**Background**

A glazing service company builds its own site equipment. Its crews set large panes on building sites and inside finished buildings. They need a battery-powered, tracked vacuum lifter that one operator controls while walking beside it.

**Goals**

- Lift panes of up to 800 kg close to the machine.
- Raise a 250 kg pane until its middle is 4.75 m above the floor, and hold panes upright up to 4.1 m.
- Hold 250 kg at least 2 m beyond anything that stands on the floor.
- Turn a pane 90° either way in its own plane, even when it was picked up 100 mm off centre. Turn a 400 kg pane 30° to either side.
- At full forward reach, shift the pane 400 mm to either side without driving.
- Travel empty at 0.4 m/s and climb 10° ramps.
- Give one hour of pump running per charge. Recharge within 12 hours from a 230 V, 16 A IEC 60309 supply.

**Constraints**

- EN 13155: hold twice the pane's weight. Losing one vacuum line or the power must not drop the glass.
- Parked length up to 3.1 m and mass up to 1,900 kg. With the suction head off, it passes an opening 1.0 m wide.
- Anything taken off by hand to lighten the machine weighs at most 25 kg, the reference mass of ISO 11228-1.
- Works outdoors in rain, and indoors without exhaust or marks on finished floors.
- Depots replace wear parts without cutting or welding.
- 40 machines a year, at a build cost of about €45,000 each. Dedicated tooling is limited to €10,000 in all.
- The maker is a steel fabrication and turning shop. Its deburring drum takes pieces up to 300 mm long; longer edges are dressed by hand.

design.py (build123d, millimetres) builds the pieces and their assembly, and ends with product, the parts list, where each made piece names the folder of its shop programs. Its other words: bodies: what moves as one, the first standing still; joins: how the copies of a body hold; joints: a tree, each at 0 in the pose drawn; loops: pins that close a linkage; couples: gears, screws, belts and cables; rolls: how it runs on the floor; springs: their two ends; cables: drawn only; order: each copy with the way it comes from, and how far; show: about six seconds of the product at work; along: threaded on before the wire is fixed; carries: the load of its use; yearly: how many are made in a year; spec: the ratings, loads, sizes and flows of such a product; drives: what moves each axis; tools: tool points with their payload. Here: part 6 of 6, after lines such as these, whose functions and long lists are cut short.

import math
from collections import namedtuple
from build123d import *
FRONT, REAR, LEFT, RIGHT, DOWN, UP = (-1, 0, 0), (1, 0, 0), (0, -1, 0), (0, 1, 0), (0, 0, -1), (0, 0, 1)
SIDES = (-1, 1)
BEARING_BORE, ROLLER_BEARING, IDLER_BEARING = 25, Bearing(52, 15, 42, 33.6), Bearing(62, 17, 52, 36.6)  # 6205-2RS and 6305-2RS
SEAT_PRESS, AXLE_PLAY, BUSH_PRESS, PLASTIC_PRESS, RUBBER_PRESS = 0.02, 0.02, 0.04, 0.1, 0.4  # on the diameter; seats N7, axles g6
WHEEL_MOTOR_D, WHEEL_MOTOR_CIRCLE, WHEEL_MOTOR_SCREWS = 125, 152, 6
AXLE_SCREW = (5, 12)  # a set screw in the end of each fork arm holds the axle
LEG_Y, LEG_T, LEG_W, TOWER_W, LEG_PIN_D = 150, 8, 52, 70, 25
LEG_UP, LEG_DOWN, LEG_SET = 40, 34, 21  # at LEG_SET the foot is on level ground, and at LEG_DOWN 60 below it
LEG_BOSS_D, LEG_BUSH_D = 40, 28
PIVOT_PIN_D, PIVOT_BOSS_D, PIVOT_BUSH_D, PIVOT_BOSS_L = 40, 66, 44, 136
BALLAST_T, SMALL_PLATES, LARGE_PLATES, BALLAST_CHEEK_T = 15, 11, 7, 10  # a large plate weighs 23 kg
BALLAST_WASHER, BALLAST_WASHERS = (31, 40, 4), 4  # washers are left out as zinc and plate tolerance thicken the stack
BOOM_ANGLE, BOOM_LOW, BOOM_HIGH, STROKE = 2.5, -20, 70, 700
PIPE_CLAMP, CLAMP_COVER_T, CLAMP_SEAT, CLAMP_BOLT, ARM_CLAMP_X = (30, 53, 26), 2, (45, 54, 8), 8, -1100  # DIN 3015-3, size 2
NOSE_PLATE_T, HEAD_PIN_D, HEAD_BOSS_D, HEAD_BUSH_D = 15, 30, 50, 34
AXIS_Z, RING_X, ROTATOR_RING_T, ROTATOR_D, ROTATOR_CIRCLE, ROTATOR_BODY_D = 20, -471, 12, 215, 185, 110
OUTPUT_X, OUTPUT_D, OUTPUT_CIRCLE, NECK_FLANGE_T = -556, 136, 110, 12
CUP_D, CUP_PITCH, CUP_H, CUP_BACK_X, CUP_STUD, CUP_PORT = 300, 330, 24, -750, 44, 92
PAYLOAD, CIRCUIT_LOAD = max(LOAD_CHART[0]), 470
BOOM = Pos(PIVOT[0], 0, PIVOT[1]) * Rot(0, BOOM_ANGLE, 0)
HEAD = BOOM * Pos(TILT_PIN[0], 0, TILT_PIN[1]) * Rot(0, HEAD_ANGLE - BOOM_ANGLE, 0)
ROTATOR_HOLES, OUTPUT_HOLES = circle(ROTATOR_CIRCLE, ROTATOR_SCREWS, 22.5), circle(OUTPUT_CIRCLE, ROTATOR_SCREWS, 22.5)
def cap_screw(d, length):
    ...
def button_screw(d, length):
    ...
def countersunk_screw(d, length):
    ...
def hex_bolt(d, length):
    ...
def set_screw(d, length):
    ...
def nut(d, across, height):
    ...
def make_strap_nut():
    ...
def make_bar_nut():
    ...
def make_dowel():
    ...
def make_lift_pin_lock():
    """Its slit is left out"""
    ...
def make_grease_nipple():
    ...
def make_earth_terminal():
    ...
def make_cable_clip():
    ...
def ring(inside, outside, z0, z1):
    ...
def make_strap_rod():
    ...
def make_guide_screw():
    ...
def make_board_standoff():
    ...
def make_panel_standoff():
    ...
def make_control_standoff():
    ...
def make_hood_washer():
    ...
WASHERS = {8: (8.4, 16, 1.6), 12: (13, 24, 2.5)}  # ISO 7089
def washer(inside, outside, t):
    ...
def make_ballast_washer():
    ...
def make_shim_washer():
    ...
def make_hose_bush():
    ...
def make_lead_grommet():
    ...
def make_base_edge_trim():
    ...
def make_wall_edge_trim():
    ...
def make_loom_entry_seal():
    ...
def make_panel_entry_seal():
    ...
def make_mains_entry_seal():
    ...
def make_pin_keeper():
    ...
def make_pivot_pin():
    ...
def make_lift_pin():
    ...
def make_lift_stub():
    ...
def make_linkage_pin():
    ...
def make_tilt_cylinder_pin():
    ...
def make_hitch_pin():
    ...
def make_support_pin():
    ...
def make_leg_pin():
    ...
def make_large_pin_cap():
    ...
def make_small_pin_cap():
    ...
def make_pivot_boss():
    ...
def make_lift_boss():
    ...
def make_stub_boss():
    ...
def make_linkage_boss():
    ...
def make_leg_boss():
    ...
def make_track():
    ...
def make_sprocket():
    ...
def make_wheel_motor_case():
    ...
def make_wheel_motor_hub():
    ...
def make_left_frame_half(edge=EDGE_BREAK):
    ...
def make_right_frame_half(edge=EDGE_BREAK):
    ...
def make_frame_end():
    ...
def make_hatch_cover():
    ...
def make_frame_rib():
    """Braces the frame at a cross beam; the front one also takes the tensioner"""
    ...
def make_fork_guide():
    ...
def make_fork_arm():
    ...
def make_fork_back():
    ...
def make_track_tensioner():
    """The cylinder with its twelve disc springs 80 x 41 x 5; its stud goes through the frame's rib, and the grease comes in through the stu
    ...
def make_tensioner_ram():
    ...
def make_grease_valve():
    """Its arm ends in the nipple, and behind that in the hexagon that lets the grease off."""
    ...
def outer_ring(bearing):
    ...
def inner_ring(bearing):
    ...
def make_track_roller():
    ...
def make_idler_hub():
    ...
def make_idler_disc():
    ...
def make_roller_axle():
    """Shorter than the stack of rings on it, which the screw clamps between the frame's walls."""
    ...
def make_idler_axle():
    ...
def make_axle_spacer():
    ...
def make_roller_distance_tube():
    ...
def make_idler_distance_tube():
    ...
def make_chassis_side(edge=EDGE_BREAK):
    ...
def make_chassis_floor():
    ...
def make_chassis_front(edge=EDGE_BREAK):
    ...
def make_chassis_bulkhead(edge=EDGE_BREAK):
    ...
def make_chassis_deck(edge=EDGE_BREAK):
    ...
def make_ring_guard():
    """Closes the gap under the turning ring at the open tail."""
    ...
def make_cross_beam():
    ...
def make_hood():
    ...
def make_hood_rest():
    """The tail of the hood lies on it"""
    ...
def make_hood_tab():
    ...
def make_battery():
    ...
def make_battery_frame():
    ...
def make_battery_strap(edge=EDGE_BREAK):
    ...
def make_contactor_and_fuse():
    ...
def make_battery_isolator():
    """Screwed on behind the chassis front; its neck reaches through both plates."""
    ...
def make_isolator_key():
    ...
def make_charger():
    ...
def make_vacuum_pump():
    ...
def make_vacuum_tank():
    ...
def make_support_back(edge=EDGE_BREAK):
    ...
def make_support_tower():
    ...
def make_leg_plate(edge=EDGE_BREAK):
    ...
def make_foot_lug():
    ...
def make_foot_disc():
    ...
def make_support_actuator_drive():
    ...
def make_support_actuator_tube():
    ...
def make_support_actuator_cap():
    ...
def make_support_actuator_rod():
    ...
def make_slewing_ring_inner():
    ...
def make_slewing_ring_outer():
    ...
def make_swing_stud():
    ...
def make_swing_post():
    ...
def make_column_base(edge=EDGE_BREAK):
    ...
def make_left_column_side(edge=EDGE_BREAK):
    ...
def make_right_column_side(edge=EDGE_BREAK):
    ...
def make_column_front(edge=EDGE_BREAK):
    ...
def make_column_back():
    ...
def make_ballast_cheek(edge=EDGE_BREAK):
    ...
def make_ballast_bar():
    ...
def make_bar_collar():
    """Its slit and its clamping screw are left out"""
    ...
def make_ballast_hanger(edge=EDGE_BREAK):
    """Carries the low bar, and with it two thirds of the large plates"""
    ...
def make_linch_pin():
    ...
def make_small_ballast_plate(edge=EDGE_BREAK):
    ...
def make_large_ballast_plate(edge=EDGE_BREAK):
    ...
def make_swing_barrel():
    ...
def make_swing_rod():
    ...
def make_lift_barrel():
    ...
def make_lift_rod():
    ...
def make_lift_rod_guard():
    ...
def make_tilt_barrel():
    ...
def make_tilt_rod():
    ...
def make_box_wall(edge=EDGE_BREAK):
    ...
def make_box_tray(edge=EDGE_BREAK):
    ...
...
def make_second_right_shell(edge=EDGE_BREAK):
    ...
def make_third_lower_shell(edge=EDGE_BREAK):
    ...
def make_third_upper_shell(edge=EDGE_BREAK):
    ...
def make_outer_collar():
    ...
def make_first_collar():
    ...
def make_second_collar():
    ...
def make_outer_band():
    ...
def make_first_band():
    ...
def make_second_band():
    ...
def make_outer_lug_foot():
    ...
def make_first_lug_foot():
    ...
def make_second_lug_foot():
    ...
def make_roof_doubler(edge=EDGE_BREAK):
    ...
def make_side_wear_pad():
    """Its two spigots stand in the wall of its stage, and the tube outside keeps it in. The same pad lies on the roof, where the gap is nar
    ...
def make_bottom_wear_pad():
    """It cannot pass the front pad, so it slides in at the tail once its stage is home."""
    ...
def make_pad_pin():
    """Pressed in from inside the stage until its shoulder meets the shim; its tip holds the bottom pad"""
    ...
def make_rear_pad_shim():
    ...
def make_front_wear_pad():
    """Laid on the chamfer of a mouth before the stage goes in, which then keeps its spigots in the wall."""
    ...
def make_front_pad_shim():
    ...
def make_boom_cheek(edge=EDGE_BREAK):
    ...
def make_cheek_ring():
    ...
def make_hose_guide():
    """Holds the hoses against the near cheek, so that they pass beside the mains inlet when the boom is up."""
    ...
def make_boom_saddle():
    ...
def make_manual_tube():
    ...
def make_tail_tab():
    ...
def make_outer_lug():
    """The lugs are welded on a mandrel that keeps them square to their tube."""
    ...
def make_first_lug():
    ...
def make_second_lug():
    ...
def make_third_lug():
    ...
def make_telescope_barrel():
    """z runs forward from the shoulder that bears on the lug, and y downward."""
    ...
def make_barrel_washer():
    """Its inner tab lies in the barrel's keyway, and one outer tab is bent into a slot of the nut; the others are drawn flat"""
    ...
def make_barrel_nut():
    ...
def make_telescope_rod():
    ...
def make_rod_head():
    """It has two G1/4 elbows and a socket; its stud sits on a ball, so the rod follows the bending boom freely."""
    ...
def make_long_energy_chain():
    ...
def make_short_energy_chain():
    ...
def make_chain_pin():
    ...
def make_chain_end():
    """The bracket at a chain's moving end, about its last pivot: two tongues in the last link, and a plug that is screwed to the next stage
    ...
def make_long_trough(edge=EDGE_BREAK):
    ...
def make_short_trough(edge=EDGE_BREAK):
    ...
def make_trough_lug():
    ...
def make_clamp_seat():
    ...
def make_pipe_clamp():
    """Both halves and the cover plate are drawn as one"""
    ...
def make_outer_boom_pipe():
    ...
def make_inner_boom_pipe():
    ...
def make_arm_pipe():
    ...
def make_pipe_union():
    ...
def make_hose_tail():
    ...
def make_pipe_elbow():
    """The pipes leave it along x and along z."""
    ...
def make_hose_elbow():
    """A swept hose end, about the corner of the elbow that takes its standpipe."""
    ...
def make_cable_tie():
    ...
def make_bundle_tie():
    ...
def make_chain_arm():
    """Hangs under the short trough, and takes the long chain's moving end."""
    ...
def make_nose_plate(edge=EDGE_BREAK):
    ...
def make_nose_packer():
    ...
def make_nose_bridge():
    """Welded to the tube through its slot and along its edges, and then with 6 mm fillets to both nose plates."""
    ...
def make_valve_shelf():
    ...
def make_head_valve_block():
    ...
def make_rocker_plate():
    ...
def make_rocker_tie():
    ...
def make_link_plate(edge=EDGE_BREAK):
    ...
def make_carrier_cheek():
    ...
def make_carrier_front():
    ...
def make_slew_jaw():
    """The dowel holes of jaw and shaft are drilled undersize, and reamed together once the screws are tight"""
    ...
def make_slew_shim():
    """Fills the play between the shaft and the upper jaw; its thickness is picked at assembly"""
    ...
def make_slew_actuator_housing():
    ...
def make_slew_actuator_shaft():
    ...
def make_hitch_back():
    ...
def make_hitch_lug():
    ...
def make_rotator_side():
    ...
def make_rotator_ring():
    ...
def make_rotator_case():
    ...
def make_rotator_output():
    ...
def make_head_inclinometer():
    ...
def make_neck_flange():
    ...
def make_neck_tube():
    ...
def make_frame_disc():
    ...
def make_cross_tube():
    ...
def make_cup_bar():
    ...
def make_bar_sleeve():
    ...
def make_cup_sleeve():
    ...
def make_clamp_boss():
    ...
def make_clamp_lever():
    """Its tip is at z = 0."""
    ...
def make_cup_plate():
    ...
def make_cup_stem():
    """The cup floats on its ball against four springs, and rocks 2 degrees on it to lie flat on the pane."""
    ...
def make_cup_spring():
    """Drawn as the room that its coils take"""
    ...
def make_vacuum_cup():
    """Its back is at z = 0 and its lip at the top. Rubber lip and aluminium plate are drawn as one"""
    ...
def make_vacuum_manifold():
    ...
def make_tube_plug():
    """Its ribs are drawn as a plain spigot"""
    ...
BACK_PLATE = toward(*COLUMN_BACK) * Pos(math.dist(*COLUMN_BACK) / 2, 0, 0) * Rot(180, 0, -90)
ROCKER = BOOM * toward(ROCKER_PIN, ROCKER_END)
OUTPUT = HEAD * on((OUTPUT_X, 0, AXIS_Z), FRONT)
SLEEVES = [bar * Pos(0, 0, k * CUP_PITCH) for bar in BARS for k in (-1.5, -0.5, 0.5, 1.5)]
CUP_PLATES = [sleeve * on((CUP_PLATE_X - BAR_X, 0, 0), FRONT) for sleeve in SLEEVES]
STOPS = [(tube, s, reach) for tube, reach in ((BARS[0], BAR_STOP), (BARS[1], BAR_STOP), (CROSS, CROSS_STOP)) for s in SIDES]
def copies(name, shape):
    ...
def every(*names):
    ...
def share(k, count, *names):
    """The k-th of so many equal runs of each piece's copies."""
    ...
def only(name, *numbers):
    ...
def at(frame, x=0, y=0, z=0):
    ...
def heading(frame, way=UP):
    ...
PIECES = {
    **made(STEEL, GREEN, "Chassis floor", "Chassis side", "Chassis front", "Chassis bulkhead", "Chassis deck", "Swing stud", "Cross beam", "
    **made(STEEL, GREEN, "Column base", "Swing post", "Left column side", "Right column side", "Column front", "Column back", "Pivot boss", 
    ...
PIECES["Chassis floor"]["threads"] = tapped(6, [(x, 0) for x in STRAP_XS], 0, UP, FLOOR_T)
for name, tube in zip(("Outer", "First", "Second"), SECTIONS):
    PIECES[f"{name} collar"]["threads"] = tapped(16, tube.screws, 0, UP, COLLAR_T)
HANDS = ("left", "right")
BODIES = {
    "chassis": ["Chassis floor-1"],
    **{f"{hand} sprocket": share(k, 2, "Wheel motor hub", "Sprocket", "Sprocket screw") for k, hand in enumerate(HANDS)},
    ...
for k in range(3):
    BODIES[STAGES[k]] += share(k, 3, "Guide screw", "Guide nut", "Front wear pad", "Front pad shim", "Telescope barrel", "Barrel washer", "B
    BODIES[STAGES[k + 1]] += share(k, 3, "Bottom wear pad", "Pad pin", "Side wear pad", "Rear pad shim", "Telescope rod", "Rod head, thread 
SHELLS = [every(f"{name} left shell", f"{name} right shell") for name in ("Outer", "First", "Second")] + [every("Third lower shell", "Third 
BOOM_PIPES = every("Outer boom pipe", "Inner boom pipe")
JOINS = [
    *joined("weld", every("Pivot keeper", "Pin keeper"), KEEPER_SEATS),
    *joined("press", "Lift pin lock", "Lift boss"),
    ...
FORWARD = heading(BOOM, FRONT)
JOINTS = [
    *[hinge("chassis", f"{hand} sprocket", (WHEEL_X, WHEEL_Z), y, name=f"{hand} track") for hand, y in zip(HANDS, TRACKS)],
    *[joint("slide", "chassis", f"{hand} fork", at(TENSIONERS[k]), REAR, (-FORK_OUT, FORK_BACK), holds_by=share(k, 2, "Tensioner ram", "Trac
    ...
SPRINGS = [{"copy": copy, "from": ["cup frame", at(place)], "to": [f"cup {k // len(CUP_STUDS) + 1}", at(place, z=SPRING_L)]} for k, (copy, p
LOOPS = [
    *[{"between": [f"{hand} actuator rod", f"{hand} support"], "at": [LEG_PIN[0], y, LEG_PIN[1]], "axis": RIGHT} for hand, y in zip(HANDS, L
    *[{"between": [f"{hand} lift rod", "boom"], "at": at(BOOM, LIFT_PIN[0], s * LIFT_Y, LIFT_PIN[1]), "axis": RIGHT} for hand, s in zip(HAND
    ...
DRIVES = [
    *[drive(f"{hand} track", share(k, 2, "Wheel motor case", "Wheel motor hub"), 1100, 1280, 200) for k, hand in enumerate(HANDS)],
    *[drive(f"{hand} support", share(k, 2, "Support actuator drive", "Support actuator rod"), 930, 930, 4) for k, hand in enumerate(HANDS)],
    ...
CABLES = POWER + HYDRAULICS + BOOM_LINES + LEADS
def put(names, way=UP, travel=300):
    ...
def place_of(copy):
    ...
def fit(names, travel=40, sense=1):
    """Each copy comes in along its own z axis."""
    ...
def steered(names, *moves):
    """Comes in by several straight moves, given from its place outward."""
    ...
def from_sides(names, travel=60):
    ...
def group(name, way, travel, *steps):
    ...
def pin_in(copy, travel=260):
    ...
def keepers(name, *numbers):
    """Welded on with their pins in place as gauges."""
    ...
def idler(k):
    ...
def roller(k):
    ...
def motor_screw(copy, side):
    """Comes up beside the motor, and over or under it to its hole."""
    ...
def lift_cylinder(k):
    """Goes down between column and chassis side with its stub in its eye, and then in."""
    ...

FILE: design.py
def track_frame(k):
    part = lambda name: share(k, 2, name)
    return group(f"track frame {k + 1}", (0, SIDES[k], 0), 100, put(part("Left frame half")), put(part("Right frame half"), RIGHT, 30), put(part("Fork guide"), FRONT, 200), put(part("Frame rib"), DOWN, 170), put(part("Frame end"), REAR, 30))


def support(k):
    part = lambda name: share(k, 2, name)
    plates = part("Leg plate")
    return [
        *group(f"leg {k + 1}", FRONT, 120, put(plates[:1]), put(part("Leg boss"), RIGHT, 30), put(plates[1:], RIGHT, 30), keepers("Leg pin", k + 1), put(part("Leg bush"), LEFT, 60)),
        *pin_in(f"Support pin-{k + 1}", 80),
        *group(f"foot {k + 1}", DOWN, 80, put(part("Foot disc")), put(part("Foot lug"), UP, 30), keepers("Support pin", k + 5)),
        *pin_in(f"Support pin-{k + 5}", 80),
        *put(part("Support actuator drive") + part("Support actuator tube") + part("Support actuator cap") + part("Support actuator rod"), (-0.6, 0, 0.8), 400),
        *pin_in(f"Support pin-{k + 3}", 80),
        *pin_in(f"Leg pin-{k + 1}", 65),
    ]


def section(k, *more):
    """The welded tube of a boom section, with its collars and its lug."""
    name = ("Outer", "First", "Second", "Third")[k]
    fittings = from_sides(f"{name} collar", 30) + put(f"{name} band", BOOM_DOWN, 60) + put(f"{name} lug foot", BOOM_UP, 20) + put(f"{name} lug", BOOM_UP, 40) if k < 3 else []
    pads = fit([copy for n, copy in enumerate(share(k - 1, 3, "Rear pad shim")) if n % 3 < 2], 15) + fit(share(k - 1, 3, "Side wear pad"), 15) if k else []
    return [*put(SHELLS[k][:1]), *put(SHELLS[k][1:], RIGHT if k < 3 else BOOM_UP, 30), *fittings, *[step for some in more for step in some], *pads]


def stage(k, *more):
    """Cylinder and front pads go on the section outside; the stage slides in over them, meets its rod, and takes its bottom pads from the tail."""
    part = lambda *names: share(k - 1, 3, *names)
    laid = lambda name, sense, way: [step for copy in part(name) for step in steered([copy], (heading(place_of(copy), (0, 0, sense)), 14), (way, 200))]
    return [
        *put(part("Telescope barrel", "Telescope rod"), BACKWARD, 140),
        *fit(part("Barrel washer"), 120),
        *fit(part("Barrel nut"), 120),
        *fit(part("Rod head, thread lock"), 40),
        *laid("Front pad shim", 1, FORWARD),
        *laid("Front wear pad", 1, FORWARD),
        *group(f"stage {k}", FORWARD, 1400, section(k, *more)),
        *fit(part("Rod nut, thread lock"), 22),
        *put(part("Bottom wear pad"), BACKWARD, 180),
        *put(part("Rear pad shim")[2::3], BACKWARD, 180),
        *laid("Pad pin", -1, BACKWARD),
        *fit(part("Guide screw")),
        *fit(part("Guide nut"), 20),
    ]


def pipe_run(n):
    """One boom pipe and one arm pipe with their fittings; the inner run is made up first."""
    return [
        *put([BOOM_PIPES[n - 1]], BACKWARD, 1150),
        *put(only("Arm pipe", n), FORWARD, 600),
        *steered(only("Pipe union", n, n + 2), (BACKWARD, 22), (LEFT, 80)),
        *steered(only("Hose tail", n) + only("Pipe elbow", n), (FORWARD, 30), (LEFT, 80)),
        *steered(only("Hose elbow", n), (BOOM_UP, 24), (LEFT, 80)),
    ]


def cup(k):
    part = lambda name: share(k, 8, name)
    ahead, along = heading(CUP_PLATES[k]), heading(SLEEVES[k], (0, 0, 1 if k % 4 > 1 else -1))
    holder = [put(part("Cup plate")), put(part("Cup stem"), ahead, 20), put(part("Cup sleeve"), [-v for v in ahead], 20), fit(only("Clamp boss", k + 1), 20)]
    return group(f"cup {k + 1}", along, 480, *holder, put(part("Cup spring"), ahead, 20), put(part("Vacuum cup"), ahead, 40), fit(part("Cup washer"), 10), fit(part("Cup screw, thread lock"), 90))


def cup_bar(k):
    return group(f"bar {k + 1}", (0, SIDES[k], 0), 130, put(share(k, 2, "Cup bar")), put(share(k, 2, "Bar sleeve"), HEAD_FRONT, 30))


BACKWARD, BOOM_UP, BOOM_DOWN = heading(BOOM, REAR), heading(BOOM), heading(BOOM, DOWN)
HEAD_FRONT, HEAD_REAR = heading(HEAD, FRONT), heading(HEAD, REAR)
ORDER = [
    # The welded chassis
    *put("Chassis floor"), *put("Battery frame", UP, 20), *put("Chassis front", FRONT, 30), *put("Chassis bulkhead", REAR, 30), *from_sides("Chassis side"), *put("Chassis deck", UP, 40), *put("Swing stud", UP, 40),
    *put(["Cross beam-1"], DOWN, 30), *put(["Cross beam-2"], LEFT, 480), *from_sides("Hood rest", 20), *track_frame(0), *track_frame(1), *put("Hood tab", UP, 30),
    # Idlers and rollers
    *idler(0), *idler(1), *fit("Tensioner nut, thread lock", 32), *steered("Grease valve", (REAR, 14), (DOWN, 200)),
    *[step for k in range(6) for step in roller(k)], *put(every("Roller shim", "Roller nut, thread lock"), DOWN, 200), *fit("Roller washer", 10), *fit("Roller screw", 180),
    *from_sides("Hatch cover", 150), *fit("Hatch washer", 10), *fit("Hatch screw", 15),
    # Supply and vacuum
    *put("Battery isolator", REAR, 50), *steered("Isolator screw, thread lock", (REAR, 50), (UP, 200)),
    *put(every("Contactor and fuse", "Charger", "Vacuum pump", "Vacuum tank"), UP, 330), *fit("Floor screw, thread lock", 15), *fit(["Earth terminal-1"], 15),
    *put("Strap rod, thread lock", UP, 20), *put("Battery", UP, 320), *put("Battery strap", UP, 40), *fit("Strap nut", 20),
    # Front supports
    *group("support frame", FRONT, 120, put("Support back"), put("Support tower", FRONT, 30), keepers("Support pin", 1, 2, 3, 4)), *fit("Support screw, thread lock"), *fit(only("Hose bush", 3, 4, 5, 6), 15), *fit("Isolator key", 25), *support(0), *support(1),
    # Column
    *put("Ring guard", UP, 20), *fit("Guard screw", 30), *put(every("Swing barrel", "Swing rod"), UP, 60), *fit(["Swing pin cap-1"], 20), *fit(["Swing pin screw, thread lock-1"], 30),
    *group(
        "column weldment", UP, 200,
        put("Column base"), put("Swing post", DOWN, 40), put("Left column side", UP, 40), put(every("Pivot boss", "Stub boss", "Column front", "Column back"), RIGHT, 40), put("Right column side", RIGHT, 40),
        put("Box wall", REAR, 40), from_sides("Ballast cheek"), put("Box rail", REAR, 30), put("Box tray", REAR, 40), from_sides("Ballast hanger", 30), fit("Pivot bush", 45),
        fit("Base edge trim", 25), fit("Wall edge trim", 15), fit(every("Panel entry seal", "Mains entry seal"), 15), fit(["Earth terminal-2"], 12), fit("Cable clip", 15),
        put(every("Slewing ring inner", "Slewing ring outer"), DOWN, 140), fit("Column screw", 60),
    ),
    *fit("Deck screw", 60), *fit(["Swing pin cap-2"], 20), *fit(["Swing pin screw, thread lock-2"], 30),
    *lift_cylinder(0), *lift_cylinder(1), *fit("Stub lock", 60),
    # Wheel motors and tracks, once the deck screws are tight
    *[step for k in (0, 1) for step in put(share(k, 2, "Wheel motor case", "Wheel motor hub"), (0, SIDES[k], 0), 140)],
    *[step for k, copy in enumerate(every("Wheel motor screw")) for step in motor_screw(copy, SIDES[k // WHEEL_MOTOR_SCREWS])],
    *fit("Sprocket", 100), *fit("Sprocket screw"), {"put": every("Track"), "in_place": "wound"},
    # Ballast bars, rear box and controls
    *put(only("Bar collar", 1, 2), UP, 700), *put(["Bar collar-3"], REAR, 200), *fit("Collar screw, thread lock", 25), *put("Ballast bar", LEFT, 900),
    *fit(every("Valve bank", "Motor controller"), 30), *steered("Wall screw, thread lock", (REAR, 90), (UP, 250)), *steered("Power pack", (UP, 10), (FRONT, 25), (UP, 400)), *put("Oil tank", UP, 400), *fit("Tray screw, thread lock", 15),
    *group("box cover", UP, 400, put("Box cover"), from_sides("Rain hood", 30)), *fit("Box screw", 15), *put("Rack post", UP, 20), *fit("Rack foot screw", 80),
    *group("rack", UP, 80, put(["Rack cheek-1"]), put("Rack arm", RIGHT, 20), put(["Rack cheek-2"], RIGHT, 20), fit("Rack rest", 20)), *fit("Rack screw", 20), *fit("Rest screw", 15),
    *fit("Switch box"), *put(every("Mains inlet", "Mains inlet collar"), heading(BACK_PLATE), 40), *fit("Fitting screw", 15),
    *fit("Panel standoff", 15), *fit("Panel gasket", 10),
    *group("panel", LEFT, 130, put("Panel housing"), fit("Panel lid", 20), fit(every("Emergency stop button", "Start button", "Key switch", "Beacon", "Tether socket"), 25), fit("Panel nut", 18), fit("Contact block", 12, -1), fit("Lead grommet", 10)),
    *fit("Panel screw", 15), *fit("Lid screw, thread lock", 10),
    *fit("Control back", 20), *fit("Control back screw, thread lock", 15), *fit("Loom entry seal", 25), *fit("Control gasket", 10), *group("receiver", RIGHT, 80, put("Radio controller"), put("Aerial grommet", UP, 70)), *fit("Controller screw", 15),
    *fit("Board standoff", 10), *fit("Vacuum board", 20), *fit("Board screw", 10), *fit("Control standoff", 15), *fit("Control cover", 80), *fit("Control cover screw", 15),
    # Boom
    *group(
        "outer boom", UP, 200,
        section(
            0, put("Boom saddle", BOOM_DOWN, 30), put("Hose guide", BOOM_DOWN, 30), put(["Boom cheek-1"], LEFT, 30), put("Lift boss", LEFT, 170), put(["Boom cheek-2"], RIGHT, 30), fit("Cheek ring", 20), keepers("Pivot pin", 1),
            put(every("Tail tab", "Roof doubler"), BOOM_UP, 30), put("Trough lug", LEFT, 30), put("Long trough", BOOM_UP, 30), put("Clamp seat", BOOM_DOWN, 40),
        ),
    ),
    *pin_in("Pivot pin-1", 200),
    *pin_in("Lift pin-1", 260), *fit("Lift pin lock", 850),
    *fit(only("Hose bush", 1, 2), 15), *fit("Manual tube", 30), *fit("Manual tube screw", 15),
    *stage(1), *fit("Grease nipple", 10),
    *stage(2, put("Short trough", BOOM_UP, 30), put(every("Chain arm", "Arm clamp seat"), BOOM_DOWN, 30), put("Long chain end", BACKWARD, 60), fit(share(0, 2, "Chain end screw, thread lock"), 12)),
    *stage(
        3, from_sides("Nose packer", 20), put(["Nose bridge-1"], BOOM_DOWN, 20), put(["Nose bridge-2"], BOOM_UP, 20),
        put(["Nose plate-1"], LEFT, 30), put(share(0, 2, "Linkage boss"), LEFT, 140), put(["Nose plate-2"], RIGHT, 30), keepers("Tilt cylinder pin", 1), put(every("Third lug", "Valve shelf"), LEFT, 30),
        fit(share(0, 2, "Linkage bush"), 35), fit("Head valve block", 20), fit("Valve block screw, thread lock", 15), put("Short chain end", BACKWARD, 60), fit(share(1, 2, "Chain end screw, thread lock"), 12),
    ),
    {"put": every("Long energy chain", "Long chain pin"), "in_place": "threaded"}, {"put": every("Short energy chain", "Short chain pin"), "in_place": "threaded"}, *fit("Chain screw, thread lock", 12),
    *put("Pipe clamp", LEFT, 80), *pipe_run(2), *pipe_run(1), *fit("Pipe clamp bolt, thread lock", 38),
    {"put": every("Cable tie", "Bundle tie"), "in_place": "tied"},
    # Tilt linkage and head
    *group("carrier weldment", HEAD_FRONT, 150, put("Carrier front"), put("Carrier cheek", HEAD_REAR, 30), put("Slew jaw", HEAD_FRONT, 30), keepers("Linkage pin", 1, 3)), *pin_in("Linkage pin-1", 180),
    *group("rocker weldment", heading(ROCKER, REAR), 330, put(["Rocker plate-1"]), put("Rocker tie", RIGHT, 20), put(["Rocker plate-2"], RIGHT, 20), keepers("Linkage pin", 2, 4, 5)), *pin_in("Linkage pin-2", 180),
    *group("link weldment", UP, 200, put(["Link plate-1"]), put(share(1, 2, "Linkage boss"), RIGHT, 50), put(["Link plate-2"], RIGHT, 40), fit(share(1, 2, "Linkage bush"), 35)), *pin_in("Linkage pin-3", 180), *pin_in("Linkage pin-4", 180),
    *put(every("Tilt barrel", "Tilt rod"), BOOM_UP, 150), *pin_in("Tilt cylinder pin-1", 140), *pin_in("Linkage pin-5", 180),
    *put(every("Slew actuator housing", "Slew actuator shaft"), HEAD_FRONT, 130), *put("Slew shim", HEAD_FRONT, 200), *fit("Slew screw"), *fit("Slew dowel"),
    *group("hitch", HEAD_FRONT, 40, put("Hitch back"), put("Hitch lug", HEAD_FRONT, 30)), *fit("Hitch screw"),
    *group("rotator box", HEAD_FRONT, 130, put("Rotator ring"), put("Rotator side", HEAD_REAR, 30), keepers("Hitch pin", 1, 2)), *pin_in("Hitch pin-1", 175), *pin_in("Hitch pin-2", 175),
    *[step for k, copy in enumerate(every("Hitch shim")) for step in steered([copy], (HEAD_REAR, 43), ((0, SIDES[k % 2], 0), 100))], *fit("Hitch bolt", 25), *fit("Head inclinometer", 15),
    *put(every("Rotator case", "Rotator output"), HEAD_FRONT, 140), *fit("Rotator screw", 30),
    # Cup frame
    *group("cross member", HEAD_FRONT, 40, put("Neck flange"), fit("Neck tube", 20), fit("Frame disc", 20), put("Cross tube", HEAD_FRONT, 20), fit("Neck dowel", 20, -1)),
    *[step for copy, (x, y) in zip(every("Neck bolt"), OUTPUT_HOLES) for step in steered([copy], (HEAD_FRONT, 28), (heading(OUTPUT, (x / OUTPUT_CIRCLE, y / OUTPUT_CIRCLE, 0)), 240))],
    *fit("Vacuum manifold", 20), *fit("Manifold screw, thread lock", 15), *cup_bar(0), *cup_bar(1), *put(share(0, 2, "Sleeve shim"), LEFT, 110), *put(share(1, 2, "Sleeve shim"), RIGHT, 110), *fit("Bar bolt, thread lock", 90), *fit("Bar nut", 15),
    *[step for k in (1, 2, 0, 3, 5, 6, 4, 7) for step in cup(k)], *fit("Clamp lever", 30),
    *[step for copy, (tube, s, _) in zip(every("Sleeve stop nut"), STOPS) for step in put([copy], heading(tube, (0, 0, s)), 40)], *fit("Sleeve stop screw, thread lock", 15), *fit("Tube plug", 20),
    # Hood and ballast
    *steered("Hood", (UP, 350), (FRONT, 250), (LEFT, 700)), *fit("Hood washer", 5), *fit("Hood screw", 15),
    *[step for k in range(SMALL_PLATES) for step in from_sides(share(k, SMALL_PLATES, "Small ballast plate"), 330)],
    *[step for k in range(LARGE_PLATES) for step in from_sides(share(k, LARGE_PLATES, "Large ballast plate"), 170)],
    *[step for k in range(BALLAST_WASHERS) for step in fit([copy for n, copy in enumerate(every("Ballast washer")) if n // 2 % BALLAST_WASHERS == k], 40)],
    *put("Linch pin", UP, 45),
]

if __name__ == "__main__":
    assembly = Compound(children=[
        *copies("Track", make_track()),  # Track
        *copies("Left frame half", make_left_frame_half()),  # Left frame half
        *copies("Right frame half", make_right_frame_half()),  # Right frame half
        *copies("Frame end", make_frame_end()),  # Frame end
        *copies("Frame rib", make_frame_rib()),  # Frame rib
        *copies("Fork guide", make_fork_guide()),  # Fork guide
        *copies("Fork arm", make_fork_arm()),  # Fork arm
        *copies("Fork back", make_fork_back()),  # Fork back
        *copies("Track tensioner", make_track_tensioner()),  # Track tensioner
        *copies("Tensioner ram", make_tensioner_ram()),  # Tensioner ram
        *copies("Grease valve", make_grease_valve()),  # Grease valve
        *copies("Tensioner nut, thread lock", nut(16, 24, 14.8)),  # Tensioner nut, thread lock
        *copies("Hatch cover", make_hatch_cover()),  # Hatch cover
        *copies("Hatch washer", washer(*WASHERS[8])),  # Hatch washer
        *copies("Hatch screw", button_screw(8, 12)),  # Hatch screw
        *copies("Track roller", make_track_roller()),  # Track roller
        *copies("Roller axle", make_roller_axle()),  # Roller axle
        *copies("Roller distance tube", make_roller_distance_tube()),  # Roller distance tube
        *copies("Roller shim", make_shim_washer()),  # Roller shim
        *copies("Roller washer", washer(*WASHERS[12])),  # Roller washer
        *copies("Roller screw", cap_screw(12, 170)),  # Roller screw
        *copies("Roller nut, thread lock", nut(12, 18, 10.8)),  # Roller nut, thread lock
        *copies("Idler hub", make_idler_hub()),  # Idler hub
        *copies("Idler disc", make_idler_disc()),  # Idler disc
        *copies("Idler axle", make_idler_axle()),  # Idler axle
        *copies("Axle screw, thread lock", set_screw(*AXLE_SCREW)),  # Axle screw, thread lock
        *copies("Idler distance tube", make_idler_distance_tube()),  # Idler distance tube
        *copies("Roller bearing outer ring", outer_ring(ROLLER_BEARING)),  # Roller bearing outer ring
        *copies("Idler bearing outer ring", outer_ring(IDLER_BEARING)),  # Idler bearing outer ring
        *copies("Roller bearing inner ring", inner_ring(ROLLER_BEARING)),  # Roller bearing inner ring
        *copies("Idler bearing inner ring", inner_ring(IDLER_BEARING)),  # Idler bearing inner ring
        *copies("Axle spacer", make_axle_spacer()),  # Axle spacer
        *copies("Wheel motor case", make_wheel_motor_case()),  # Wheel motor case
        *copies("Wheel motor hub", make_wheel_motor_hub()),  # Wheel motor hub
        *copies("Wheel motor screw", cap_screw(10, 25)),  # Wheel motor screw
        *copies("Sprocket", make_sprocket()),  # Sprocket
        *copies("Sprocket screw", cap_screw(10, 35)),  # Sprocket screw
        *copies("Chassis floor", make_chassis_floor()),  # Chassis floor
        *copies("Chassis side", make_chassis_side()),  # Chassis side
        *copies("Chassis front", make_chassis_front()),  # Chassis front
        *copies("Chassis bulkhead", make_chassis_bulkhead()),  # Chassis bulkhead
        *copies("Chassis deck", make_chassis_deck()),  # Chassis deck
        *copies("Ring guard", make_ring_guard()),  # Ring guard
        *copies("Guard screw", hex_bolt(10, 25)),  # Guard screw
        *copies("Cross beam", make_cross_beam()),  # Cross beam
        *copies("Hood", make_hood()),  # Hood
        *copies("Hood tab", make_hood_tab()),  # Hood tab
        *copies("Hood rest", make_hood_rest()),  # Hood rest
        *copies("Hood washer", make_hood_washer()),  # Hood washer
        *copies("Hood screw", button_screw(6, 12)),  # Hood screw
        *copies("Battery", make_battery()),  # Battery
        *copies("Battery frame", make_battery_frame()),  # Battery frame
        *copies("Battery strap", make_battery_strap()),  # Battery strap
        *copies("Strap rod, thread lock", make_strap_rod()),  # Strap rod, thread lock
        *copies("Strap nut", make_strap_nut()),  # Strap nut
        *copies("Contactor and fuse", make_contactor_and_fuse()),  # Contactor and fuse
        *copies("Battery isolator", make_battery_isolator()),  # Battery isolator
        *copies("Isolator key", make_isolator_key()),  # Isolator key
        *copies("Isolator screw, thread lock", cap_screw(6, 12)),  # Isolator screw, thread lock
        *copies("Charger", make_charger()),  # Charger
        *copies("Vacuum pump", make_vacuum_pump()),  # Vacuum pump
        *copies("Vacuum tank", make_vacuum_tank()),  # Vacuum tank
        *copies("Floor screw, thread lock", cap_screw(6, 10)),  # Floor screw, thread lock
        *copies("Earth terminal", make_earth_terminal()),  # Earth terminal
        *copies("Support back", make_support_back()),  # Support back
        *copies("Support screw, thread lock", cap_screw(16, 35)),  # Support screw, thread lock
        *copies("Support tower", make_support_tower()),  # Support tower
        *copies("Leg plate", make_leg_plate()),  # Leg plate
        *copies("Leg boss", make_leg_boss()),  # Leg boss
        *copies("Leg bush", ring(LEG_PIN_D, LEG_BUSH_D + BUSH_PRESS, -25, 25)),  # Leg bush
        *copies("Foot lug", make_foot_lug()),  # Foot lug
        *copies("Foot disc", make_foot_disc()),  # Foot disc
        *copies("Support actuator drive", make_support_actuator_drive()),  # Support actuator drive
        *copies("Support actuator tube", make_support_actuator_tube()),  # Support actuator tube
        *copies("Support actuator cap", make_support_actuator_cap()),  # Support actuator cap
        *copies("Support actuator rod", make_support_actuator_rod()),  # Support actuator rod

        *copies("Support pin", make_support_pin()),  # Support pin
        *copies("Leg pin", make_leg_pin()),  # Leg pin
        *copies("Slewing ring inner", make_slewing_ring_inner()),  # Slewing ring inner
        *copies("Slewing ring outer", make_slewing_ring_outer()),  # Slewing ring outer
        *copies("Deck screw", cap_screw(16, 55)),  # Deck screw
        *copies("Column screw", cap_screw(12, 45)),  # Column screw
        *copies("Swing stud", make_swing_stud()),  # Swing stud
        *copies("Swing post", make_swing_post()),  # Swing post
        *copies("Swing pin cap", make_small_pin_cap()),  # Swing pin cap
        *copies("Swing pin screw, thread lock", hex_bolt(10, 20)),  # Swing pin screw, thread lock
        *copies("Swing barrel", make_swing_barrel()),  # Swing barrel
        *copies("Swing rod", make_swing_rod()),  # Swing rod
        *copies("Column base", make_column_base()),  # Column base
        *copies("Left column side", make_left_column_side()),  # Left column side
        *copies("Right column side", make_right_column_side()),  # Right column side
        *copies("Base edge trim", make_base_edge_trim()),  # Base edge trim
        *copies("Cable clip", make_cable_clip()),  # Cable clip
        *copies("Column front", make_column_front()),  # Column front
        *copies("Column back", make_column_back()),  # Column back
        *copies("Pivot boss", make_pivot_boss()),  # Pivot boss
        *copies("Pivot bush", ring(PIVOT_PIN_D, PIVOT_BUSH_D + BUSH_PRESS, -41, -1)),  # Pivot bush
        *copies("Lift boss", make_lift_boss()),  # Lift boss
        *copies("Ballast cheek", make_ballast_cheek()),  # Ballast cheek
        *copies("Ballast bar", make_ballast_bar()),  # Ballast bar
        *copies("Small ballast plate", make_small_ballast_plate()),  # Small ballast plate
        *copies("Large ballast plate", make_large_ballast_plate()),  # Large ballast plate
        *copies("Ballast hanger", make_ballast_hanger()),  # Ballast hanger
        *copies("Ballast washer", make_ballast_washer()),  # Ballast washer
        *copies("Linch pin", make_linch_pin()),  # Linch pin
        *copies("Bar collar", make_bar_collar()),  # Bar collar
        *copies("Collar screw, thread lock", countersunk_screw(6, 20)),  # Collar screw, thread lock
        *copies("Lift barrel", make_lift_barrel()),  # Lift barrel
        *copies("Lift rod", make_lift_rod()),  # Lift rod
        *copies("Lift rod guard", make_lift_rod_guard()),  # Lift rod guard
        *copies("Lift pin", make_lift_pin()),  # Lift pin
        *copies("Lift pin lock", make_lift_pin_lock()),  # Lift pin lock
        *copies("Stub boss", make_stub_boss()),  # Stub boss
        *copies("Lift stub", make_lift_stub()),  # Lift stub
        *copies("Stub lock", make_lift_pin_lock()),  # Stub lock
        *copies("Pivot pin", make_pivot_pin()),  # Pivot pin
        *copies("Box wall", make_box_wall()),  # Box wall
        *copies("Wall edge trim", make_wall_edge_trim()),  # Wall edge trim
        *copies("Box tray", make_box_tray()),  # Box tray
        *copies("Box rail", make_box_rail()),  # Box rail
        *copies("Box cover", make_box_cover()),  # Box cover
        *copies("Rain hood", make_rain_hood()),  # Rain hood
        *copies("Box screw", button_screw(6, 10)),  # Box screw
        *copies("Power pack", make_power_pack()),  # Power pack
        *copies("Oil tank", make_oil_tank()),  # Oil tank
        *copies("Tray screw, thread lock", cap_screw(6, 10)),  # Tray screw, thread lock
        *copies("Valve bank", make_valve_bank()),  # Valve bank
        *copies("Motor controller", make_motor_controller()),  # Motor controller
        *copies("Wall screw, thread lock", cap_screw(6, 10)),  # Wall screw, thread lock
        *copies("Rack post", make_rack_post()),  # Rack post
        *copies("Rack foot screw", cap_screw(6, 70)),  # Rack foot screw
        *copies("Rack cheek", make_rack_cheek()),  # Rack cheek
        *copies("Rack screw", button_screw(8, 12)),  # Rack screw
        *copies("Rack arm", make_rack_arm()),  # Rack arm
        *copies("Rack rest", make_rack_rest()),  # Rack rest
        *copies("Rest screw", cap_screw(6, 10)),  # Rest screw
        *copies("Switch box", make_switch_box()),  # Switch box
        *copies("Mains inlet", make_mains_inlet()),  # Mains inlet
        *copies("Mains inlet collar", make_mains_inlet_collar()),  # Mains inlet collar
        *copies("Fitting screw", cap_screw(6, 10)),  # Fitting screw
        *copies("Panel housing", make_panel_housing()),  # Panel housing
        *copies("Panel gasket", make_panel_gasket()),  # Panel gasket
        *copies("Panel entry seal", make_panel_entry_seal()),  # Panel entry seal
        *copies("Mains entry seal", make_mains_entry_seal()),  # Mains entry seal
        *copies("Lead grommet", make_lead_grommet()),  # Lead grommet
        *copies("Panel standoff", make_panel_standoff()),  # Panel standoff
        *copies("Panel lid", make_panel_lid()),  # Panel lid
        *copies("Panel screw", cap_screw(6, 10)),  # Panel screw
        *copies("Lid screw, thread lock", button_screw(4, 6)),  # Lid screw, thread lock
        *copies("Emergency stop button", make_emergency_stop_button()),  # Emergency stop button
        *copies("Start button", make_start_button()),  # Start button
        *copies("Key switch", make_key_switch()),  # Key switch
        *copies("Beacon", make_beacon()),  # Beacon
        *copies("Tether socket", make_tether_socket()),  # Tether socket
        *copies("Panel nut", nut(22, 27, 5)),  # Panel nut
        *copies("Contact block", make_contact_block()),  # Contact block
        *copies("Control back", make_control_back()),  # Control back
        *copies("Control back screw, thread lock", cap_screw(6, 12)),  # Control back screw, thread lock
        *copies("Radio controller", make_radio_controller()),  # Radio controller
        *copies("Controller screw", cap_screw(4, 8)),  # Controller screw
        *copies("Board standoff", make_board_standoff()),  # Board standoff
        *copies("Vacuum board", make_vacuum_board()),  # Vacuum board
        *copies("Board screw", cap_screw(3, 6)),  # Board screw
        *copies("Loom entry seal", make_loom_entry_seal()),  # Loom entry seal
        *copies("Control gasket", make_control_gasket()),  # Control gasket
        *copies("Aerial grommet", make_aerial_grommet()),  # Aerial grommet
        *copies("Control standoff", make_control_standoff()),  # Control standoff
        *copies("Control cover", make_control_cover()),  # Control cover
        *copies("Control cover screw", cap_screw(6, 10)),  # Control cover screw
        *copies("Outer left shell", make_outer_left_shell()),  # Outer left shell
        *copies("Outer right shell", make_outer_right_shell()),  # Outer right shell
        *copies("First left shell", make_first_left_shell()),  # First left shell
        *copies("First right shell", make_first_right_shell()),  # First right shell
        *copies("Second left shell", make_second_left_shell()),  # Second left shell
        *copies("Second right shell", make_second_right_shell()),  # Second right shell
        *copies("Third lower shell", make_third_lower_shell()),  # Third lower shell
        *copies("Third upper shell", make_third_upper_shell()),  # Third upper shell
        *copies("Outer collar", make_outer_collar()),  # Outer collar
        *copies("First collar", make_first_collar()),  # First collar
        *copies("Second collar", make_second_collar()),  # Second collar
        *copies("Outer band", make_outer_band()),  # Outer band
        *copies("First band", make_first_band()),  # First band
        *copies("Second band", make_second_band()),  # Second band
        *copies("Outer lug foot", make_outer_lug_foot()),  # Outer lug foot
        *copies("First lug foot", make_first_lug_foot()),  # First lug foot
        *copies("Second lug foot", make_second_lug_foot()),  # Second lug foot
        *copies("Outer lug", make_outer_lug()),  # Outer lug
        *copies("First lug", make_first_lug()),  # First lug
        *copies("Second lug", make_second_lug()),  # Second lug
        *copies("Third lug", make_third_lug()),  # Third lug
        *copies("Guide screw", make_guide_screw()),  # Guide screw
        *copies("Guide nut", nut(16, 24, 8)),  # Guide nut
        *copies("Grease nipple", make_grease_nipple()),  # Grease nipple
        *copies("Bottom wear pad", make_bottom_wear_pad()),  # Bottom wear pad
        *copies("Side wear pad", make_side_wear_pad()),  # Side wear pad
        *copies("Rear pad shim", make_rear_pad_shim()),  # Rear pad shim
        *copies("Front pad shim", make_front_pad_shim()),  # Front pad shim
        *copies("Front wear pad", make_front_wear_pad()),  # Front wear pad
        *copies("Pad pin", make_pad_pin()),  # Pad pin
        *copies("Roof doubler", make_roof_doubler()),  # Roof doubler
        *copies("Hose guide", make_hose_guide()),  # Hose guide
        *copies("Boom cheek", make_boom_cheek()),  # Boom cheek
        *copies("Cheek ring", make_cheek_ring()),  # Cheek ring
        *copies("Boom saddle", make_boom_saddle()),  # Boom saddle
        *copies("Tail tab", make_tail_tab()),  # Tail tab
        *copies("Manual tube", make_manual_tube()),  # Manual tube
        *copies("Manual tube screw", cap_screw(6, 10)),  # Manual tube screw
        *copies("Telescope barrel", make_telescope_barrel()),  # Telescope barrel
        *copies("Telescope rod", make_telescope_rod()),  # Telescope rod
        *copies("Rod head, thread lock", make_rod_head()),  # Rod head, thread lock
        *copies("Barrel washer", make_barrel_washer()),  # Barrel washer
        *copies("Barrel nut", make_barrel_nut()),  # Barrel nut
        *copies("Rod nut, thread lock", nut(16, 24, 14.8)),  # Rod nut, thread lock
        *copies("Trough lug", make_trough_lug()),  # Trough lug
        *copies("Hose bush", make_hose_bush()),  # Hose bush
        *copies("Long trough", make_long_trough()),  # Long trough
        *copies("Short trough", make_short_trough()),  # Short trough
        *copies("Chain arm", make_chain_arm()),  # Chain arm
        *copies("Long energy chain", make_long_energy_chain()),  # Long energy chain
        *copies("Short energy chain", make_short_energy_chain()),  # Short energy chain
        *copies("Long chain pin", make_chain_pin()),  # Long chain pin
        *copies("Short chain pin", make_chain_pin()),  # Short chain pin
        *copies("Chain screw, thread lock", countersunk_screw(4, 8)),  # Chain screw, thread lock
        *copies("Long chain end", make_chain_end()),  # Long chain end
        *copies("Short chain end", make_chain_end()),  # Short chain end
        *copies("Chain end screw, thread lock", button_screw(5, 8)),  # Chain end screw, thread lock
        *copies("Clamp seat", make_clamp_seat()),  # Clamp seat
        *copies("Arm clamp seat", make_clamp_seat()),  # Arm clamp seat
        *copies("Pipe clamp", make_pipe_clamp()),  # Pipe clamp
        *copies("Pipe clamp bolt, thread lock", hex_bolt(CLAMP_BOLT, 35)),  # Pipe clamp bolt, thread lock
        *copies("Pipe union", make_pipe_union()),  # Pipe union
        *copies("Hose tail", make_hose_tail()),  # Hose tail
        *copies("Outer boom pipe", make_outer_boom_pipe()),  # Outer boom pipe
        *copies("Inner boom pipe", make_inner_boom_pipe()),  # Inner boom pipe
        *copies("Arm pipe", make_arm_pipe()),  # Arm pipe
        *copies("Pipe elbow", make_pipe_elbow()),  # Pipe elbow
        *copies("Hose elbow", make_hose_elbow()),  # Hose elbow
        *copies("Cable tie", make_cable_tie()),  # Cable tie
        *copies("Bundle tie", make_bundle_tie()),  # Bundle tie
        *copies("Nose packer", make_nose_packer()),  # Nose packer
        *copies("Nose bridge", make_nose_bridge()),  # Nose bridge
        *copies("Nose plate", make_nose_plate()),  # Nose plate
        *copies("Valve shelf", make_valve_shelf()),  # Valve shelf
        *copies("Head valve block", make_head_valve_block()),  # Head valve block
        *copies("Valve block screw, thread lock", cap_screw(6, 12)),  # Valve block screw, thread lock
        *copies("Linkage boss", make_linkage_boss()),  # Linkage boss
        *copies("Linkage bush", ring(HEAD_PIN_D, HEAD_BUSH_D + BUSH_PRESS, -31, -1)),  # Linkage bush
        *copies("Linkage pin", make_linkage_pin()),  # Linkage pin
        *copies("Tilt cylinder pin", make_tilt_cylinder_pin()),  # Tilt cylinder pin
        *copies("Rocker plate", make_rocker_plate()),  # Rocker plate
        *copies("Rocker tie", make_rocker_tie()),  # Rocker tie
        *copies("Link plate", make_link_plate()),  # Link plate
        *copies("Tilt barrel", make_tilt_barrel()),  # Tilt barrel
        *copies("Tilt rod", make_tilt_rod()),  # Tilt rod
        *copies("Carrier cheek", make_carrier_cheek()),  # Carrier cheek
        *copies("Carrier front", make_carrier_front()),  # Carrier front
        *copies("Slew jaw", make_slew_jaw()),  # Slew jaw
        *copies("Slew actuator housing", make_slew_actuator_housing()),  # Slew actuator housing
        *copies("Slew actuator shaft", make_slew_actuator_shaft()),  # Slew actuator shaft
        *copies("Slew screw", cap_screw(12, 30)),  # Slew screw
        *copies("Slew shim", make_slew_shim()),  # Slew shim
        *copies("Slew dowel", make_dowel()),  # Slew dowel
        *copies("Hitch back", make_hitch_back()),  # Hitch back
        *copies("Hitch lug", make_hitch_lug()),  # Hitch lug
        *copies("Hitch screw", cap_screw(12, 30)),  # Hitch screw
        *copies("Hitch pin", make_hitch_pin()),  # Hitch pin
        *copies("Hitch bolt", cap_screw(10, 20)),  # Hitch bolt
        *copies("Hitch shim", make_shim_washer()),  # Hitch shim
        *copies("Rotator side", make_rotator_side()),  # Rotator side
        *copies("Rotator ring", make_rotator_ring()),  # Rotator ring
        *copies("Rotator case", make_rotator_case()),  # Rotator case
        *copies("Rotator output", make_rotator_output()),  # Rotator output
        *copies("Rotator screw", cap_screw(10, 25)),  # Rotator screw
        *copies("Head inclinometer", make_head_inclinometer()),  # Head inclinometer
        *copies("Neck flange", make_neck_flange()),  # Neck flange
        *copies("Neck bolt", hex_bolt(10, 25)),  # Neck bolt
        *copies("Neck dowel", make_dowel()),  # Neck dowel
        *copies("Neck tube", make_neck_tube()),  # Neck tube
        *copies("Frame disc", make_frame_disc()),  # Frame disc
        *copies("Cross tube", make_cross_tube()),  # Cross tube
        *copies("Bar sleeve", make_bar_sleeve()),  # Bar sleeve
        *copies("Sleeve shim", make_shim_washer()),  # Sleeve shim
        *copies("Bar bolt, thread lock", hex_bolt(12, 80)),  # Bar bolt, thread lock
        *copies("Bar nut", make_bar_nut()),  # Bar nut
        *copies("Cup bar", make_cup_bar()),  # Cup bar
        *copies("Sleeve stop screw, thread lock", button_screw(8, 12)),  # Sleeve stop screw, thread lock
        *copies("Sleeve stop nut", nut(8, 13, 6.8)),  # Sleeve stop nut
        *copies("Tube plug", make_tube_plug()),  # Tube plug
        *copies("Cup sleeve", make_cup_sleeve()),  # Cup sleeve
        *copies("Clamp boss", make_clamp_boss()),  # Clamp boss
        *copies("Clamp lever", make_clamp_lever()),  # Clamp lever
        *copies("Cup plate", make_cup_plate()),  # Cup plate
        *copies("Cup stem", make_cup_stem()),  # Cup stem
        *copies("Cup spring", make_cup_spring()),  # Cup spring
        *copies("Cup washer", washer(*WASHERS[8])),  # Cup washer
        *copies("Cup screw, thread lock", cap_screw(8, 80)),  # Cup screw, thread lock
        *copies("Vacuum cup", make_vacuum_cup()),  # Vacuum cup
        *copies("Vacuum manifold", make_vacuum_manifold()),  # Vacuum manifold
        *copies("Manifold screw, thread lock", cap_screw(4, 8)),  # Manifold screw, thread lock
        *copies("Large pin cap", make_large_pin_cap()),  # Large pin cap
        *copies("Small pin cap", make_small_pin_cap()),  # Small pin cap
        *copies("Pin screw, thread lock", button_screw(10, 20)),  # Pin screw, thread lock
        *copies("Pivot keeper", make_pin_keeper()),  # Pivot keeper
        *copies("Pin keeper", make_pin_keeper()),  # Pin keeper
    ])

product = {
    "name": "Tracked glass handling robot with vacuum lifter, 800 kg",
    "yearly": 40,
    "pieces": PIECES,
    "bodies": BODIES,
    "joins": JOINS,
    "joints": JOINTS,
    "loops": LOOPS,
    "springs": SPRINGS,
    "couples": [{"follows": f"{hand} idler", "drive": f"{hand} track", "between": [f"Idler disc-{k + 1}", f"Sprocket-{k + 1}"], "belt": f"Track-{k + 1}"} for k, hand in enumerate(HANDS)],
    "rolls": {"along": FRONT, "wheels": [[f"{hand} track", f"Sprocket-{k + 1}"] for k, hand in enumerate(HANDS)]},
    "drives": DRIVES,
    "tools": [{"on": "Cross tube-1", "at": at(HEAD, CUP_BACK_X - CUP_H, 0, AXIS_Z), "payload_kg": PAYLOAD}],
    "carries": [{"on": every("Vacuum cup"), "newtons": 7850}],
    "cables": CABLES,
    "order": ORDER,
    "show": [
        {"move": {"roll": 500}, "seconds": 0.8},
        {"move": {"left support": -LEG_SET, "right support": -LEG_SET, "left foot": LEG_SET, "right foot": LEG_SET}, "seconds": 0.7},
        {"move": {"lift": 46, "tilt": -46}, "seconds": 1.1},
        {"move": {"telescope 1": STROKE, "rotation": 45}, "seconds": 0.6},
        {"move": {"telescope 2": STROKE, "rotation": 90}, "seconds": 0.6},
        {"move": {"telescope 3": STROKE / 2}, "seconds": 0.4},
        {"move": {"swing": 6, "slew": -25}, "seconds": 0.8},
        {"move": {"swing": 0, "slew": 0, "telescope 3": 0}, "seconds": 0.5},
        {"move": {"telescope 2": 0, "rotation": 0}, "seconds": 0.6},
        {"move": {"telescope 1": 0, "lift": 0, "tilt": 0}, "seconds": 1},
    ],
    "spec": {"grams": 1570000, "volts": 24, "watts": 3000, "use": "outdoor"},
}
